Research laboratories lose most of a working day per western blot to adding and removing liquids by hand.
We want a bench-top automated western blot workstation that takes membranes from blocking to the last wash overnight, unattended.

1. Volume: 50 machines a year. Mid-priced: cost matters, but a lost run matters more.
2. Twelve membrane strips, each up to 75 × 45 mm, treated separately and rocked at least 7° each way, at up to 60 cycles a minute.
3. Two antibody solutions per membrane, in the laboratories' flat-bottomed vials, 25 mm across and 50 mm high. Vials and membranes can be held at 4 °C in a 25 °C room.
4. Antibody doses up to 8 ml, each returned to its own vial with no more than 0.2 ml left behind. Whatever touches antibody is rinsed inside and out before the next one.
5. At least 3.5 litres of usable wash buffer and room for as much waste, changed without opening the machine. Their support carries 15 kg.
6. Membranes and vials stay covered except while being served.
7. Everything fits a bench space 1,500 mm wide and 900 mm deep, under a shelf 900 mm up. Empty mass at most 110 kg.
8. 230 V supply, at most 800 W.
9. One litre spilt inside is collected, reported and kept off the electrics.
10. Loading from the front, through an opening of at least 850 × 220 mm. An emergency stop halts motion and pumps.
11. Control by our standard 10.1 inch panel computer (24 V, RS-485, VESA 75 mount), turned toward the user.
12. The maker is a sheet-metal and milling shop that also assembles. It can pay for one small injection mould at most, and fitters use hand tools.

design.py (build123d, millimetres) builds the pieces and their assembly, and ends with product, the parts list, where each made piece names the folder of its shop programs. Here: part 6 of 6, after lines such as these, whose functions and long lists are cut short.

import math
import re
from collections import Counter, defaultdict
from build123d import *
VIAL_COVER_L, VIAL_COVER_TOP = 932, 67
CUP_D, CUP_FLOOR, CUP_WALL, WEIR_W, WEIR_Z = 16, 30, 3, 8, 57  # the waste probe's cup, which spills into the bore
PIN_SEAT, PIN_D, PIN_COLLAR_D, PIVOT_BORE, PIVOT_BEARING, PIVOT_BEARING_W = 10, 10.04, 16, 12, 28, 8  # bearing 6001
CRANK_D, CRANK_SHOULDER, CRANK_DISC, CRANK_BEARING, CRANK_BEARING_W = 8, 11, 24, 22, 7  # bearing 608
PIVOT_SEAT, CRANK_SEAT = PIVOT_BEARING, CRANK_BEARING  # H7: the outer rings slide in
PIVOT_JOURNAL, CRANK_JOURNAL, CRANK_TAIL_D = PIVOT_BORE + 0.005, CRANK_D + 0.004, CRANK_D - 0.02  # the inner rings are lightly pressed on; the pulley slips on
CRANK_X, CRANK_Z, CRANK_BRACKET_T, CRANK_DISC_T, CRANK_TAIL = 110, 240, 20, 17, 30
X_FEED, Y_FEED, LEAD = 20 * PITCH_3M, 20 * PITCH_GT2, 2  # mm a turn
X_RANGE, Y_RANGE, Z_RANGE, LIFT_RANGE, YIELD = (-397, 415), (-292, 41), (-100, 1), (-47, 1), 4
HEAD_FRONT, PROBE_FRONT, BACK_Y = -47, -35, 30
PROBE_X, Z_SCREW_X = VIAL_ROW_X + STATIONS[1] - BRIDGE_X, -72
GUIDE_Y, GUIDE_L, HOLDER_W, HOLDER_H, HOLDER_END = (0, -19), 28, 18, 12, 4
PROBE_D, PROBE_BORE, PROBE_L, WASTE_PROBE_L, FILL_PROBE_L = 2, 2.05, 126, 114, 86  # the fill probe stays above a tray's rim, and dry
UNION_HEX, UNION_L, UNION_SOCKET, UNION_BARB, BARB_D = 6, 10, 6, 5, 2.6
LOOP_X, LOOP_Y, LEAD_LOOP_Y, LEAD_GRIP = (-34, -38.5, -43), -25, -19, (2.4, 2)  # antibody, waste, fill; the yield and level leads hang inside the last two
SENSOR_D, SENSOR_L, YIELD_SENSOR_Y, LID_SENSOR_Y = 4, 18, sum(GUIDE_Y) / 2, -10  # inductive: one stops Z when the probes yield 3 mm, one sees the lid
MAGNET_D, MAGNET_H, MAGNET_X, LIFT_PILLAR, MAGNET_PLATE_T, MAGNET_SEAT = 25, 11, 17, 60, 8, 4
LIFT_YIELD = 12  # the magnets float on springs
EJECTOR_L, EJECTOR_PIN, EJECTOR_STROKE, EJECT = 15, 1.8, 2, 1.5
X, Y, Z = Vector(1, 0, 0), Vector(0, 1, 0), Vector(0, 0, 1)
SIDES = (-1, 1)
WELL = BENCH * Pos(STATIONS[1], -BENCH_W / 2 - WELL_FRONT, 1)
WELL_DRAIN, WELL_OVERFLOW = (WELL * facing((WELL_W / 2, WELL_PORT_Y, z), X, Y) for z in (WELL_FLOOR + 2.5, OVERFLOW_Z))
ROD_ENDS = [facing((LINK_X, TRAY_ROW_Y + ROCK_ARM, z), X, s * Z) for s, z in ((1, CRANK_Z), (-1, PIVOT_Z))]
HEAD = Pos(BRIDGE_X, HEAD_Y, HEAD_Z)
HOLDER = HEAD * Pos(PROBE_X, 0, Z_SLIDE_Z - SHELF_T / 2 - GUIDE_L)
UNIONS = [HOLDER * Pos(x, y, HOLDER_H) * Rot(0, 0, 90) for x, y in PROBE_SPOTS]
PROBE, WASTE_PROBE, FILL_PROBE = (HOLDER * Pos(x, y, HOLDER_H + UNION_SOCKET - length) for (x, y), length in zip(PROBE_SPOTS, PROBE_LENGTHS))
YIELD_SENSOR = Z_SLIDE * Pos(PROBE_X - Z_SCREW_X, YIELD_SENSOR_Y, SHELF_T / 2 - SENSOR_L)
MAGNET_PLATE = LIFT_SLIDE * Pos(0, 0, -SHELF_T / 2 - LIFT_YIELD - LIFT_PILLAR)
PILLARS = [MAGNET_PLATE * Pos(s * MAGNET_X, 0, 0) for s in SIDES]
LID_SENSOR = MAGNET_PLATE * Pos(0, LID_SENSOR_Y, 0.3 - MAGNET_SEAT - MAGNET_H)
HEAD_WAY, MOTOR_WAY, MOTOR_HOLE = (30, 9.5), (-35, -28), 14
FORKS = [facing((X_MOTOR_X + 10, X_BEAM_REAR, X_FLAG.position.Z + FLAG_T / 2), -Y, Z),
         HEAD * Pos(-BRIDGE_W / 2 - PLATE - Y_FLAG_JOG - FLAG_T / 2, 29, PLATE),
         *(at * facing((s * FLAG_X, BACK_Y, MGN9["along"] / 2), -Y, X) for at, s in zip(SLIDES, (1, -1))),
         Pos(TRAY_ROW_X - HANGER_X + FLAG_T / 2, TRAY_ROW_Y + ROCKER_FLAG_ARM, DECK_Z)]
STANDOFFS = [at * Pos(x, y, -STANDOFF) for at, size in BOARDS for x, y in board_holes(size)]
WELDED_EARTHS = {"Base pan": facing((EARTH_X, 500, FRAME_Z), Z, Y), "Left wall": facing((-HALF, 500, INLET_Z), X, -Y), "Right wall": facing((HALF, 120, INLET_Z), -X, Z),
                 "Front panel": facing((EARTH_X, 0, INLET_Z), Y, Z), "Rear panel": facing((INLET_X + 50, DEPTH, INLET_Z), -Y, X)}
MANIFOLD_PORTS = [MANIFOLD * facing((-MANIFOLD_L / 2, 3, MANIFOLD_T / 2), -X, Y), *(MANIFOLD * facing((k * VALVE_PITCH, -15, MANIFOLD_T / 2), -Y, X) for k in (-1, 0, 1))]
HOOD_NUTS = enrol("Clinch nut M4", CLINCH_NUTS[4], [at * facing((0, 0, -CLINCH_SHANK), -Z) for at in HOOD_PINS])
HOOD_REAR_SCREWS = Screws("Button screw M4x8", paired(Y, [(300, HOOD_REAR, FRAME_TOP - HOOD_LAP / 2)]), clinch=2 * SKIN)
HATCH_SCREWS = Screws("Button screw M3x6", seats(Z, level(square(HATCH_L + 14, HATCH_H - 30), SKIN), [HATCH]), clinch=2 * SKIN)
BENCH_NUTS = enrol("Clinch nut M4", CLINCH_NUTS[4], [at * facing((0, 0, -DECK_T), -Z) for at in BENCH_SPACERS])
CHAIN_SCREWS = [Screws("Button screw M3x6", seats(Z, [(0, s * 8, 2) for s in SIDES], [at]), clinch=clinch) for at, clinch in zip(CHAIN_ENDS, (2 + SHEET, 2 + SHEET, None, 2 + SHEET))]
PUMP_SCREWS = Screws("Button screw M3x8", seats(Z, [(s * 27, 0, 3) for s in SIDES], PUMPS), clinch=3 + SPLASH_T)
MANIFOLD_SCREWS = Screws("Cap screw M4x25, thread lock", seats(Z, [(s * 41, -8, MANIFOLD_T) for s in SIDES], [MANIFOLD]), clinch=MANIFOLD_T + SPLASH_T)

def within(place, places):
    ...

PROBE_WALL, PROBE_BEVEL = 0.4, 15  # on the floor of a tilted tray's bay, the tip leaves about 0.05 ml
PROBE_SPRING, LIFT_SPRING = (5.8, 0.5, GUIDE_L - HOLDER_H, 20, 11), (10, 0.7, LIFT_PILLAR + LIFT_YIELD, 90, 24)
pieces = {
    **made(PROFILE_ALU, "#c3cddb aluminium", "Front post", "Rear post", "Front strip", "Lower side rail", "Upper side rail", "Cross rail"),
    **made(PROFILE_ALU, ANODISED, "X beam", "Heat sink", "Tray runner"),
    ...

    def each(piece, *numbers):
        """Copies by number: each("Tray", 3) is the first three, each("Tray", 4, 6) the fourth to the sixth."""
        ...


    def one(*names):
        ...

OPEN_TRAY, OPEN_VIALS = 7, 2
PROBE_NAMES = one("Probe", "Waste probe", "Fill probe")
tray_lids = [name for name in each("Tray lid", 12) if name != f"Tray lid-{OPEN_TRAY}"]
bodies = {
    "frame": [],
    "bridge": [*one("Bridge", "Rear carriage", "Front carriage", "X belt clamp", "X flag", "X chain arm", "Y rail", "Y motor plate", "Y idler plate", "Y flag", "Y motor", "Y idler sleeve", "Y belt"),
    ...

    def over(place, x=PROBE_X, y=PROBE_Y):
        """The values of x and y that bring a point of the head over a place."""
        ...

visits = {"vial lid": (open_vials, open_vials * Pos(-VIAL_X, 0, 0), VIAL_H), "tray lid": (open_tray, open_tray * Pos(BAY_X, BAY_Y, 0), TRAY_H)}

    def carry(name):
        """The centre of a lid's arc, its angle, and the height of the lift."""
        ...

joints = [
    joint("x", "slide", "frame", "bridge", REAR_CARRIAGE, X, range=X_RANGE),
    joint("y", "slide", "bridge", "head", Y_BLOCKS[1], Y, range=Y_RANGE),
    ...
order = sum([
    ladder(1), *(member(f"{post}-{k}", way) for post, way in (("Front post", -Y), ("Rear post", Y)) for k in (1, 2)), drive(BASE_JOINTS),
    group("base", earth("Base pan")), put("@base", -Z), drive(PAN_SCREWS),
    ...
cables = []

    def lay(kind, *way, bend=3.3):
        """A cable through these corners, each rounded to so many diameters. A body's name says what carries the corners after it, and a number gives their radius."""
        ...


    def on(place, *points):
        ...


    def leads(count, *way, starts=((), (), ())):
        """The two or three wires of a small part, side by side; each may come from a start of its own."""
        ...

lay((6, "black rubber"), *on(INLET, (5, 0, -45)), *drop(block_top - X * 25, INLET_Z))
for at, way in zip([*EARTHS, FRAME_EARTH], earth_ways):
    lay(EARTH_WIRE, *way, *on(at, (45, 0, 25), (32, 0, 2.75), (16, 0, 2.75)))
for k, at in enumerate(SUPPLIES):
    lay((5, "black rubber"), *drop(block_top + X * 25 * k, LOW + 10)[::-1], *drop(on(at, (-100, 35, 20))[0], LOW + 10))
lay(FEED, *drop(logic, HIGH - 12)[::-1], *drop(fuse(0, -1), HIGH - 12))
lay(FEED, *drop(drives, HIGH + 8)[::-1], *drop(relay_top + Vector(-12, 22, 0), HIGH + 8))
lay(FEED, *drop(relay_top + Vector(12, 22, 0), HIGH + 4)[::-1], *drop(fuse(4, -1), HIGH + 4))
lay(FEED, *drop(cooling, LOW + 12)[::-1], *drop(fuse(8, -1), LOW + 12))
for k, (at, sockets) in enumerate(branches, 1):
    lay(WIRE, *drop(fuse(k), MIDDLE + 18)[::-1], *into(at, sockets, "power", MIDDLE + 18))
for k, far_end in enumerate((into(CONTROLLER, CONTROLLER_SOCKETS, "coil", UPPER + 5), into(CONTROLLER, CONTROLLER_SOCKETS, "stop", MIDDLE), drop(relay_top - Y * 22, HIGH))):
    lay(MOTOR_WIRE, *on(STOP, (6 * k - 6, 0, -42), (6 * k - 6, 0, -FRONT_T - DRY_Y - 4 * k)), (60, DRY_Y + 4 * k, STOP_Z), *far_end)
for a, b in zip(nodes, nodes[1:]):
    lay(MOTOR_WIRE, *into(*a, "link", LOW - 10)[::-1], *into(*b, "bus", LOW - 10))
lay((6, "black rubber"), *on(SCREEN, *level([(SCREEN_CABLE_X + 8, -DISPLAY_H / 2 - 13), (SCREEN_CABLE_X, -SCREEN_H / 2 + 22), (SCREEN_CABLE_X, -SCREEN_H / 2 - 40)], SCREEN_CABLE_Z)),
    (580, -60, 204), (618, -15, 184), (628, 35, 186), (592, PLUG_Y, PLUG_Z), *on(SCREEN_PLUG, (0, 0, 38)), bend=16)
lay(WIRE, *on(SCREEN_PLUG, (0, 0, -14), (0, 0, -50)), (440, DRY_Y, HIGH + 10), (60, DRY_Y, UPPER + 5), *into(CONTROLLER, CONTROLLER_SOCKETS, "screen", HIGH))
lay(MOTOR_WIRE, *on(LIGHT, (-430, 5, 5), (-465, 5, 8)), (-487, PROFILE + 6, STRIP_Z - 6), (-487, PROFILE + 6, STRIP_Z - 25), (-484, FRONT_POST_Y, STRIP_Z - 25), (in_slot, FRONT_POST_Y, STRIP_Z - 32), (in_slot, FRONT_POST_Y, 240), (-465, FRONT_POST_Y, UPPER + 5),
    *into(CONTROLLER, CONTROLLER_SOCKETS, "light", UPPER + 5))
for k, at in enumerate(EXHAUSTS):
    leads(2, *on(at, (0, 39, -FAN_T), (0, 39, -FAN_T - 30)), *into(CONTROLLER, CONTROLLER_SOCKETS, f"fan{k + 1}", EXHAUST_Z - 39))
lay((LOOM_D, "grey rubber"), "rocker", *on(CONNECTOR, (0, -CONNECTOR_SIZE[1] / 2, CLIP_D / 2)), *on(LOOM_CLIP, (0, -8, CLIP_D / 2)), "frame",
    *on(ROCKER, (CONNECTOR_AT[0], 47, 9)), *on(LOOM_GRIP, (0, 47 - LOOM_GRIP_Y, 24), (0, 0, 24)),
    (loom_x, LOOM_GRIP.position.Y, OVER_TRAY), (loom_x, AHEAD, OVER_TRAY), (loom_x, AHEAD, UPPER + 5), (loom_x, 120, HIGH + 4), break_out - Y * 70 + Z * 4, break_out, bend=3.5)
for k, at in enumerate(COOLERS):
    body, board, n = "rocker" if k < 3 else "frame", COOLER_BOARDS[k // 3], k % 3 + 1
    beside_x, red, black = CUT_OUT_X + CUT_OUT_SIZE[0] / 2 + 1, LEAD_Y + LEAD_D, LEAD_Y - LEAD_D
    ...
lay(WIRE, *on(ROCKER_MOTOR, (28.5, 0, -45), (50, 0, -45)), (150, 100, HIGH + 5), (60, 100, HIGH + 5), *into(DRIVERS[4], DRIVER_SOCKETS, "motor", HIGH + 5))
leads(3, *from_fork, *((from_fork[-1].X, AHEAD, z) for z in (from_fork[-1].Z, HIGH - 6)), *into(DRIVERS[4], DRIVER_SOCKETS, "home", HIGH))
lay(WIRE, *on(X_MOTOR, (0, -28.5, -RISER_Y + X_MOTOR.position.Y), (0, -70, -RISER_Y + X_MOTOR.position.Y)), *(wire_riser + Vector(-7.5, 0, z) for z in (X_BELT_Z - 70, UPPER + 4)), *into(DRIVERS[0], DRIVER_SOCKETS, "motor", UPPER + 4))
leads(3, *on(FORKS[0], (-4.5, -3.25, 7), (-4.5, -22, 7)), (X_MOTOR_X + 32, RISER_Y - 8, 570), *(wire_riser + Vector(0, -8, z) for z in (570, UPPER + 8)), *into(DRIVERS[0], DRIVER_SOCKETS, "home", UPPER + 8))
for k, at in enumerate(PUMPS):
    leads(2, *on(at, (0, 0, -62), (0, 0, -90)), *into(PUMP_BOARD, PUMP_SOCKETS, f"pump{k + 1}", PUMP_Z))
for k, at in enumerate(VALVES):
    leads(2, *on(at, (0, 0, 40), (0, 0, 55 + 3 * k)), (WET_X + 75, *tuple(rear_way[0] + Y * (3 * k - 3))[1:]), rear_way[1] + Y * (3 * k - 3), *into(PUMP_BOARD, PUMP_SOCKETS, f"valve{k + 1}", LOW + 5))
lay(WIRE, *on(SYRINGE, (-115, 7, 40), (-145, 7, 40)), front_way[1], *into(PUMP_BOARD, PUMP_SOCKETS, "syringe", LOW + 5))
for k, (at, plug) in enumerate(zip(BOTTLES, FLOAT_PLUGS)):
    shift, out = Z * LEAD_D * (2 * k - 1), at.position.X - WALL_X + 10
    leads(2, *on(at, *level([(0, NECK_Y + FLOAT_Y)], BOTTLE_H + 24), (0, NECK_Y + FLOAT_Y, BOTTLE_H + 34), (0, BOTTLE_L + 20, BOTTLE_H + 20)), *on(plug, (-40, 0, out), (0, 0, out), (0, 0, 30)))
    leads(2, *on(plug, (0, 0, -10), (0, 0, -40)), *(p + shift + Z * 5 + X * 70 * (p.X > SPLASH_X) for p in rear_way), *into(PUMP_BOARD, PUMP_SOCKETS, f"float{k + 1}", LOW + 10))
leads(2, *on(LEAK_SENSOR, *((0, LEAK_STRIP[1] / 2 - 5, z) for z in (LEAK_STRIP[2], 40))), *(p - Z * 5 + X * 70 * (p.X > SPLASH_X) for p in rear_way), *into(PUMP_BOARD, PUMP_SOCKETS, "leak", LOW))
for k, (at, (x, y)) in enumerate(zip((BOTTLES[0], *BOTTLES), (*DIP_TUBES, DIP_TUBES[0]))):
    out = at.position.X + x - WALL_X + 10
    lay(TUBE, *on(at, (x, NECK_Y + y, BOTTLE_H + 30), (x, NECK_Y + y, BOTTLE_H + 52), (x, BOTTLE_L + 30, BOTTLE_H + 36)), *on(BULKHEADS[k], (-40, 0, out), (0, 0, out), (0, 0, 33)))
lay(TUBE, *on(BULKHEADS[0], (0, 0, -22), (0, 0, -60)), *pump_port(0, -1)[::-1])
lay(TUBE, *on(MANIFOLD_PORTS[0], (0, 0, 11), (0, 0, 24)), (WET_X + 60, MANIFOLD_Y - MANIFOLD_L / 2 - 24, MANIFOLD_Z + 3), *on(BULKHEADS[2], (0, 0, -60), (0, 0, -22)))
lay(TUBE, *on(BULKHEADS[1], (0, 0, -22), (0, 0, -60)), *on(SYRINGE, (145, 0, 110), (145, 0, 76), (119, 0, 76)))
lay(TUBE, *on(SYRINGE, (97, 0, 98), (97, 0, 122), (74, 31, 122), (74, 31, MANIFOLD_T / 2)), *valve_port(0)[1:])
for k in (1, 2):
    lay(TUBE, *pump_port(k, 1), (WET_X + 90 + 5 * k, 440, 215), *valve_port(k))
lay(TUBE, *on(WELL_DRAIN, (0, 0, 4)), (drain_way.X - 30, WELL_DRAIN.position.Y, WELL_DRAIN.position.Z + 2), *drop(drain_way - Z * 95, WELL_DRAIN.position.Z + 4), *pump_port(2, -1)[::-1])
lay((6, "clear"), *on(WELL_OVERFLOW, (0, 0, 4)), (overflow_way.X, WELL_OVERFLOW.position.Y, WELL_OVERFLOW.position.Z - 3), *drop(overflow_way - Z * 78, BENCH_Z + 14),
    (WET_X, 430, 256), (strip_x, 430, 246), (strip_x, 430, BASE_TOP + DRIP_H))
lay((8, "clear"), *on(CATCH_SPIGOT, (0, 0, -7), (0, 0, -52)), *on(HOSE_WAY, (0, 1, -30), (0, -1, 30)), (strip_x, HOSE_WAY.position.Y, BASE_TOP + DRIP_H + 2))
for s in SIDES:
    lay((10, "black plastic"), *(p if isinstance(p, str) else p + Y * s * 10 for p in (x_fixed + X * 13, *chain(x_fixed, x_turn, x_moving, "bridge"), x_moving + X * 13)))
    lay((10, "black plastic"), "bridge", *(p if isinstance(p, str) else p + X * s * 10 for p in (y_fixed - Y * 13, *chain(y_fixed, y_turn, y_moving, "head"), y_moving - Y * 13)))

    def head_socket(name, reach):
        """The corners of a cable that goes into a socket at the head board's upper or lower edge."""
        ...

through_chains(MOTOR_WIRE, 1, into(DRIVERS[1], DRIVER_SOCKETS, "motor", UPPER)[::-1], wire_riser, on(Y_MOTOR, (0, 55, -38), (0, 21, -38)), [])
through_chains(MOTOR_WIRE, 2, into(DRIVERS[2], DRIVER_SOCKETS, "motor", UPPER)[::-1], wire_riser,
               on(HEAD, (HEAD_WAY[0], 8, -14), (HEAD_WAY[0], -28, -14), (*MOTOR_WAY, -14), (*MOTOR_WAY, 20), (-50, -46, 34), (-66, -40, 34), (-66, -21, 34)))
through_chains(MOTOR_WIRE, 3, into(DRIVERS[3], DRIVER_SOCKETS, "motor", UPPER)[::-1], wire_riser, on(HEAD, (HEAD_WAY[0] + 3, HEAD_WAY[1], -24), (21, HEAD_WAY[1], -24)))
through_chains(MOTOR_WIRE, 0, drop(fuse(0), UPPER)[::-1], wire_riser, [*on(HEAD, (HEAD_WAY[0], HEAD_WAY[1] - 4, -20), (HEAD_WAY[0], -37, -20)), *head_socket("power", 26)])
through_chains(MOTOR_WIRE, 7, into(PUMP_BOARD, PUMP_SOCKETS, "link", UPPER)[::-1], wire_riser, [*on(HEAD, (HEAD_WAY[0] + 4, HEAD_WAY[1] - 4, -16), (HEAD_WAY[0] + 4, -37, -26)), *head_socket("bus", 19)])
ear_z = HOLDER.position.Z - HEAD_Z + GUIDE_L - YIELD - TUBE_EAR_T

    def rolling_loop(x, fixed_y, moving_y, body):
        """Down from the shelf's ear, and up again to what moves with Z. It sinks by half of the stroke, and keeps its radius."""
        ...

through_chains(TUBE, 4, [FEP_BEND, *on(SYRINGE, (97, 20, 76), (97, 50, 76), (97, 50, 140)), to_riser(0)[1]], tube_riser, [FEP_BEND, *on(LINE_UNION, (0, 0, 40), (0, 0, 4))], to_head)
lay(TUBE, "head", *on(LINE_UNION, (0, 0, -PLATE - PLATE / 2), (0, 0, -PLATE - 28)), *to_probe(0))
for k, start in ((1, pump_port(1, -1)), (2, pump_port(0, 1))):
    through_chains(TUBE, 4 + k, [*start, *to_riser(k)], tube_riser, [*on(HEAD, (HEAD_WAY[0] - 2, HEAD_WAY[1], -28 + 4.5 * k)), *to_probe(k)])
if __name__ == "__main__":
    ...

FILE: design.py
    # On the head
    leads(3, "head", *on(FORKS[1], (4.5, -3.25, 5), (4.5, -7, 5)), *on(HEAD, (-27, 19, 11), (-27, -16, 20), (MOTOR_WAY[0] - 3, MOTOR_WAY[1], 20), (MOTOR_WAY[0] - 3, MOTOR_WAY[1], -8), (-41.5, -39, -24), (-41.5, -39, -118)), *head_socket("home_y", 20))
    for k, name in ((2, "home_z"), (3, "home_lifter")):
        fork_at, under = within(HEAD, [FORKS[k]])[0].position, -116 - 3 * k
        leads(3, "head", *on(HEAD, (-35.5 + 2.5 * (k - 2), BACK_Y - 2, fork_at.Z - 3.25), (-36, BACK_Y - 4 - 2 * k, fork_at.Z - 30), (-36, BACK_Y - 4 - 2 * k, under), (-28, 14, under), (-28, -20, under)), *head_socket(name, 18 + 3 * k))
    lay((LEAD_GRIP[1], "black rubber"), "head", *head_socket("level", 19)[::-1], *on(HEAD, (-27, -20, -117), (-27, -6, -100), (-27, -6, -33), (LOOP_X[2], LEAD_LOOP_Y, -33)),  # screened
        *rolling_loop(LOOP_X[2], LEAD_LOOP_Y, 0, "probes"), 6.6, *on(HEAD, (LOOP_X[2], 0, ear_z), (PROBE_X + 5, 0, ear_z)), *on(UNIONS[0], (-2, -2, UNION_SOCKET + 1)))
    leads(3, "head", *head_socket("probe_yield", 10)[::-1], *on(HEAD, (-28, LEAD_LOOP_Y, -34), (LOOP_X[1], LEAD_LOOP_Y, -34)), *rolling_loop(LOOP_X[1], LEAD_LOOP_Y, 0, "probe slide"), 4,
          *on(HEAD, (LOOP_X[1], 0, -13)), *on(YIELD_SENSOR, (0, 0, SENSOR_L + 4), (0, 0, SENSOR_L)))
    leads(3, "magnets", *on(LID_SENSOR, (0, 0, SENSOR_L), (0, -8, SENSOR_L + 12), (29, -8, SENSOR_L + 30), (29, -8, SENSOR_L + 52), (29, 8, SENSOR_L + 52)),  # a loop pays out the lifter's stroke
          "head", *on(HEAD, (36, -2, -130), (36, -22, -130), (31, -22, -27), (29, -36, -27)), *head_socket("lid", 12))
    for k, s in enumerate(SIDES):
        leads(2, "magnets", *on(MAGNET_PLATE, (s * MAGNET_X, -8, -MAGNET_SEAT), (s * MAGNET_X, -8, 55), (s * MAGNET_X, -22, 55)), "head", *on(HEAD, (s * MAGNET_X + 6, -24, -130)), *head_socket(f"magnet{k + 1}", 32))

    # ------------------------------------------------------------ show

    def visit(name, *work):
        """The lifter takes off a lid, the head moves aside with it, the antibody probe goes down to work, and the lid goes back."""
        (station, target, _), (_, angle, lift) = visits[name], carry(name)
        on_lid, lifted = {"lid lifter": -lift, f"{name}.slide": 0}, {"lid lifter": 0, f"{name}.slide": lift}
        return [(over(station, 0, 0), 0.6), ({"lid lifter": -lift, "lid ejector": EJECT}, 0.2), (lifted, 0.3), ({**over(target), f"{name}.turn": angle}, 0.3),
                ({"z": target.position.Z + 1.5 - PROBE.position.Z}, 0.3), *work, ({"z": 0}, 0.3), ({**over(station, 0, 0), f"{name}.turn": 0}, 0.3), (on_lid, 0.3), ({"lid lifter": 0, "lid ejector": 0}, 0.2)]

    show = [{"move": move, "seconds": seconds} for move, seconds in (
        *visit("vial lid", ({"piston": 50}, 0.4)), *visit("tray lid", ({"piston": 0, "fill pump": 360}, 0.4)),
        ({**over(WELL), "rocker crank": 180}, 0.6), ({"z": WELL.position.Z + CUP_FLOOR + 1 - WASTE_PROBE.position.Z, "rocker crank": 360}, 0.4),
        ({"piston": 30, "fill pump": 720, "drain pump": 360, "rocker crank": 540}, 0.4), ({"piston": 0, "drain pump": 720, "waste pump": 360, "rocker crank": 720}, 0.4), ({"z": 0, "rocker crank": 900}, 0.4), ({"x": 0, "y": 0, "rocker crank": 1080}, 0.4))]

    def flow(inlet, outlet, bore):
        return {"of": "water", "bar": 0.5, "in": list(inlet.position), "out": list(outlet.position), "bore": bore}

    product = {
        "name": "AW-12 western blot workstation, a Cartesian liquid handling robot",
        "yearly": 50,
        "pieces": pieces,
        "bodies": bodies,

        "joins": [
            *([f"Hood end-{k}", "Hood-1", "weld"] for k in (1, 2)), ["Shelf support-1", "Shelf-1", "weld"],  # TIG, ground flush
            *([name, "Hood-1", "weld"] for name in each("Hood rib", 2)),  # spot welds
            *([f"Earth weld stud-{k + 1}", f"{sheet}-1", "weld"] for k, sheet in enumerate(WELDED_EARTHS)),  # stud welds, masked before painting
            *([nut, f"{sheet}-1", "press"] for sheet, nuts in (
                ("Left wall", HOOD_NUTS[:2]), ("Right wall", HOOD_NUTS[2:] + HATCH_SCREWS.nuts), ("Rear panel", HOOD_REAR_SCREWS.nuts), ("Deck", BENCH_NUTS), ("Splash wall", PUMP_SCREWS.nuts + MANIFOLD_SCREWS.nuts),
                ("Chain trough", CHAIN_SCREWS[0].nuts), ("X chain arm", CHAIN_SCREWS[1].nuts), ("Y chain arm", CHAIN_SCREWS[3].nuts)) for nut in nuts),
            *([name, "Electrics plate-1", "press"] for name in [*each("Standoff", len(STANDOFFS)), *each("Earth stud", 2)]),
            ["Earth stud-3", "Deck-1", "press"], *([name, "X beam-1", "press"] for name in each("Beam plug", 2)),
            *([name, "Screen housing-1", "press"] for name in each("Insert", 4)),  # melted in
            *([f"{foam}-{k + 1}", f"{block_name}-{k // layers + 1}", "glue"] for foam, block_name, layers in (
                ("Block pad", "Cold block", 1), ("Jacket", "Cold block", 3), ("Vial collar", "Cold block", 1), ("Carrier pad", "Tray carrier", 1), ("Tray jacket", "Tray carrier", 2)) for k in range(3 * layers)),  # contact adhesive, which keeps the damp out
            *([f"Thermal cut-out-{k + 1}", name, "glue"] for k, name in enumerate(each("Tray carrier", 3) + each("Cold block", 3) + each("Heat sink", 6))),  # thermal epoxy
            ["Proximity sensor-1", "Probe slide-1", "glue"], ["Proximity sensor-2", "Magnet plate-1", "glue"],  # retaining compound
            ["Link collar-1", "Deck-1", "glue"],  # silicone sealant
            *([f"Probe union-{k}", name, "crimp"] for k, name in enumerate(PROBE_NAMES, 1)),  # the swaged ferrule
            *([a + f"-{k}", b + f"-{k}", "press"] for k in (1, 2) for a, b in (("Pivot pin", "Hanger"), ("Pivot bearing inner", "Pivot pin"))),
            *([name, "Crankshaft-1", "press"] for name in each("Crank bearing inner", 2)),
            *([f"Tray-{k + 1}", f"Tray carrier-{k // 4 + 1}", "rests"] for k in range(12)),
            *([name, name.replace(" lid", ""), "rests"] for name in tray_lids),
            *([f"Vial-{k + 1}", f"Cold block-{k // 8 + 1}", "rests"] for k in range(24)),
            *([f"Vial lid-{k // 2 + 1}", f"Vial-{k + 1}", "rests"] for k in range(24) if k // 2 + 1 != OPEN_VIALS),
            ["Leak sensor-1", "Drip pan-1", "rests"],
            *(["Catch tray-1", name, "rests"] for name in each("Tray runner", 2)),
            ["Bottle tray-1", "Shelf-1", "rests"],
            *([name, "Bottle tray-1", "rests"] for name in each("Bottle", 2)),
            *(["Drip pan-1", name, "rests"] for name in each("Cross rail", 2)),
        ],
        "joints": joints,
        "stops": [{"joint": name, "at": at, "between": one(*pair)} for name, at, pair in (
            ("x", X_RANGE[0], ("Rear carriage", "X stop buffer-1")), ("x", X_RANGE[1], ("Rear carriage", "X stop buffer-2")), ("y", Y_RANGE[0], ("Y block-1", "Y stop buffer")), ("y", Y_RANGE[1], ("Y block-2", "Y buffer")),
            ("z", Z_RANGE[0], ("Z block", "End stop buffer-1")), ("z", Z_RANGE[1], ("Z block", "Head plate")), ("lid lifter", LIFT_RANGE[0], ("Lifter block", "End stop buffer-2")), ("lid lifter", LIFT_RANGE[1], ("Lifter block", "Lifter motor shelf")),
            ("probe yield", 0, ("Probe holder", "Guide screw-1")), ("probe yield", YIELD, ("Probe holder", "Probe slide")),
            ("magnet yield", 0, ("Lifter guide screw-1", "Lifter slide")), ("magnet yield", LIFT_YIELD, ("Lifter pillar-1", "Lifter slide")))],
        "loops": [{"between": ["link", "rocker"], "at": list(ROD_ENDS[1].position), "axis": [1, 0, 0]}],
        "couples": [
            {"follows": "x motor", "drive": "x", "ratio": 360 / X_FEED, "between": one("Motor pulley-1", "X belt clamp"), "belt": "X belt-1"},
            {"follows": "x idler", "drive": "x motor", "between": one("X idler", "Motor pulley-1"), "belt": "X belt-1"},
            {"follows": "y motor", "drive": "y", "ratio": 360 / Y_FEED, "between": one("Y pulley", "Y belt clamp"), "belt": "Y belt-1"},
            {"follows": "y idler", "drive": "y motor", "between": one("Y idler", "Y pulley"), "belt": "Y belt-1"},
            {"follows": "z motor", "drive": "z", "ratio": -360 / LEAD, "between": one("Z lead screw", "Z nut"), "unit": True},
            {"follows": "lifter motor", "drive": "lid lifter", "ratio": -360 / LEAD, "between": one("Lifter lead screw", "Lifter nut"), "unit": True},
            {"follows": "rocker motor", "drive": "rocker crank", "between": one("Motor pulley-2", "Crank pulley"), "belt": "Rocker belt-1"},
        ],
        "springs": [{"copy": f"{name}-{k}", "from": [below, list(at.position)], "to": [above, list(at.position + Z * size[2])]} for name, size, below, above, places in (
            ("Probe spring", PROBE_SPRING, "probes", "probe slide", [HOLDER * Pos(0, y, HOLDER_H) for y in GUIDE_Y]), ("Lifter spring", LIFT_SPRING, "magnets", "lifter", PILLARS)) for k, at in enumerate(places, 1)],
        # Rated: about half of each stepper's holding torque, through its pulley or screw
        "drives": [
            {"joint": "x", "by": one("Stepper 57-1", "Rotor 57-1"), "rated": 60, "peak": 100, "speed": 300},
            {"joint": "y", "by": one("Y motor", "Y rotor"), "rated": 33, "peak": 55, "speed": 200},
            {"joint": "z", "by": one("Z motor", "Z lead screw"), "rated": 100, "peak": 180, "speed": 25},
            {"joint": "lid lifter", "by": one("Lifter motor", "Lifter lead screw"), "rated": 100, "peak": 180, "speed": 25},
            {"joint": "rocker crank", "by": one("Stepper 57-2", "Rotor 57-2"), "rated": 1.8, "peak": 3, "speed": 360},
            {"joint": "piston", "by": one("Syringe pump", "Syringe piston"), "rated": 100, "peak": 180, "speed": 6},
            *({"joint": f"{name} pump", "by": [f"Peristaltic pump-{k + 1}", f"Pump rotor-{k + 1}"], "rated": 0.08, "peak": 0.2, "speed": 1800} for k, name in enumerate(("fill", "waste", "drain"))),
        ],
        "tools": [{"on": "Probe-1", "at": list(PROBE.position), "payload_kg": 0.02}, {"on": "Lid magnet-1", "at": list((MAGNET_PLATE * Pos(-MAGNET_X, 0, -MAGNET_SEAT - MAGNET_H)).position), "payload_kg": 0.1}],
        "carries": [{"on": ["Shelf-1"], "newtons": 158}],  # 150 and the bottle tray
        "tolerances": {name: {"general": "ISO 2768-mK", "features": [{"at": [d / 2, 0, z], "size": size} for d, z, size in features]} for name, features in (
            ("Pivot pin", [(PIVOT_JOURNAL, PIVOT_BEARING_W / 2, "js6")]), ("Crankshaft", [(CRANK_JOURNAL, CRANK_BRACKET_T / 2, "js6")]), ("Pivot block", [(PIVOT_SEAT, PIVOT_BEARING_W / 2, "H7")]),
            ("Crank bracket", [(CRANK_SEAT, z, "H7") for z in (CRANK_BEARING_W / 2, CRANK_BRACKET_T - CRANK_BEARING_W / 2)]))},
        "cables": cables,
        "order": order,
        "show": show,
        "spec": {"grams": 86000, "volts": 230, "watts": 800, "flows": [
            *(flow(union * Pos(0, 0, UNION_L + UNION_BARB - 1), at * Pos(0, 0, 2), PROBE_D - 2 * PROBE_WALL - 0.2) for union, at in zip(UNIONS, (PROBE, WASTE_PROBE, FILL_PROBE))),
            flow(MANIFOLD_PORTS[1] * Pos(0, 0, 10), MANIFOLD_PORTS[0] * Pos(0, 0, 10), 1.4),
            flow(WELL * Pos(0, 0, VIAL_COVER_TOP - 3), WELL_DRAIN * Pos(0, 0, 10), 1.4)]},
    }
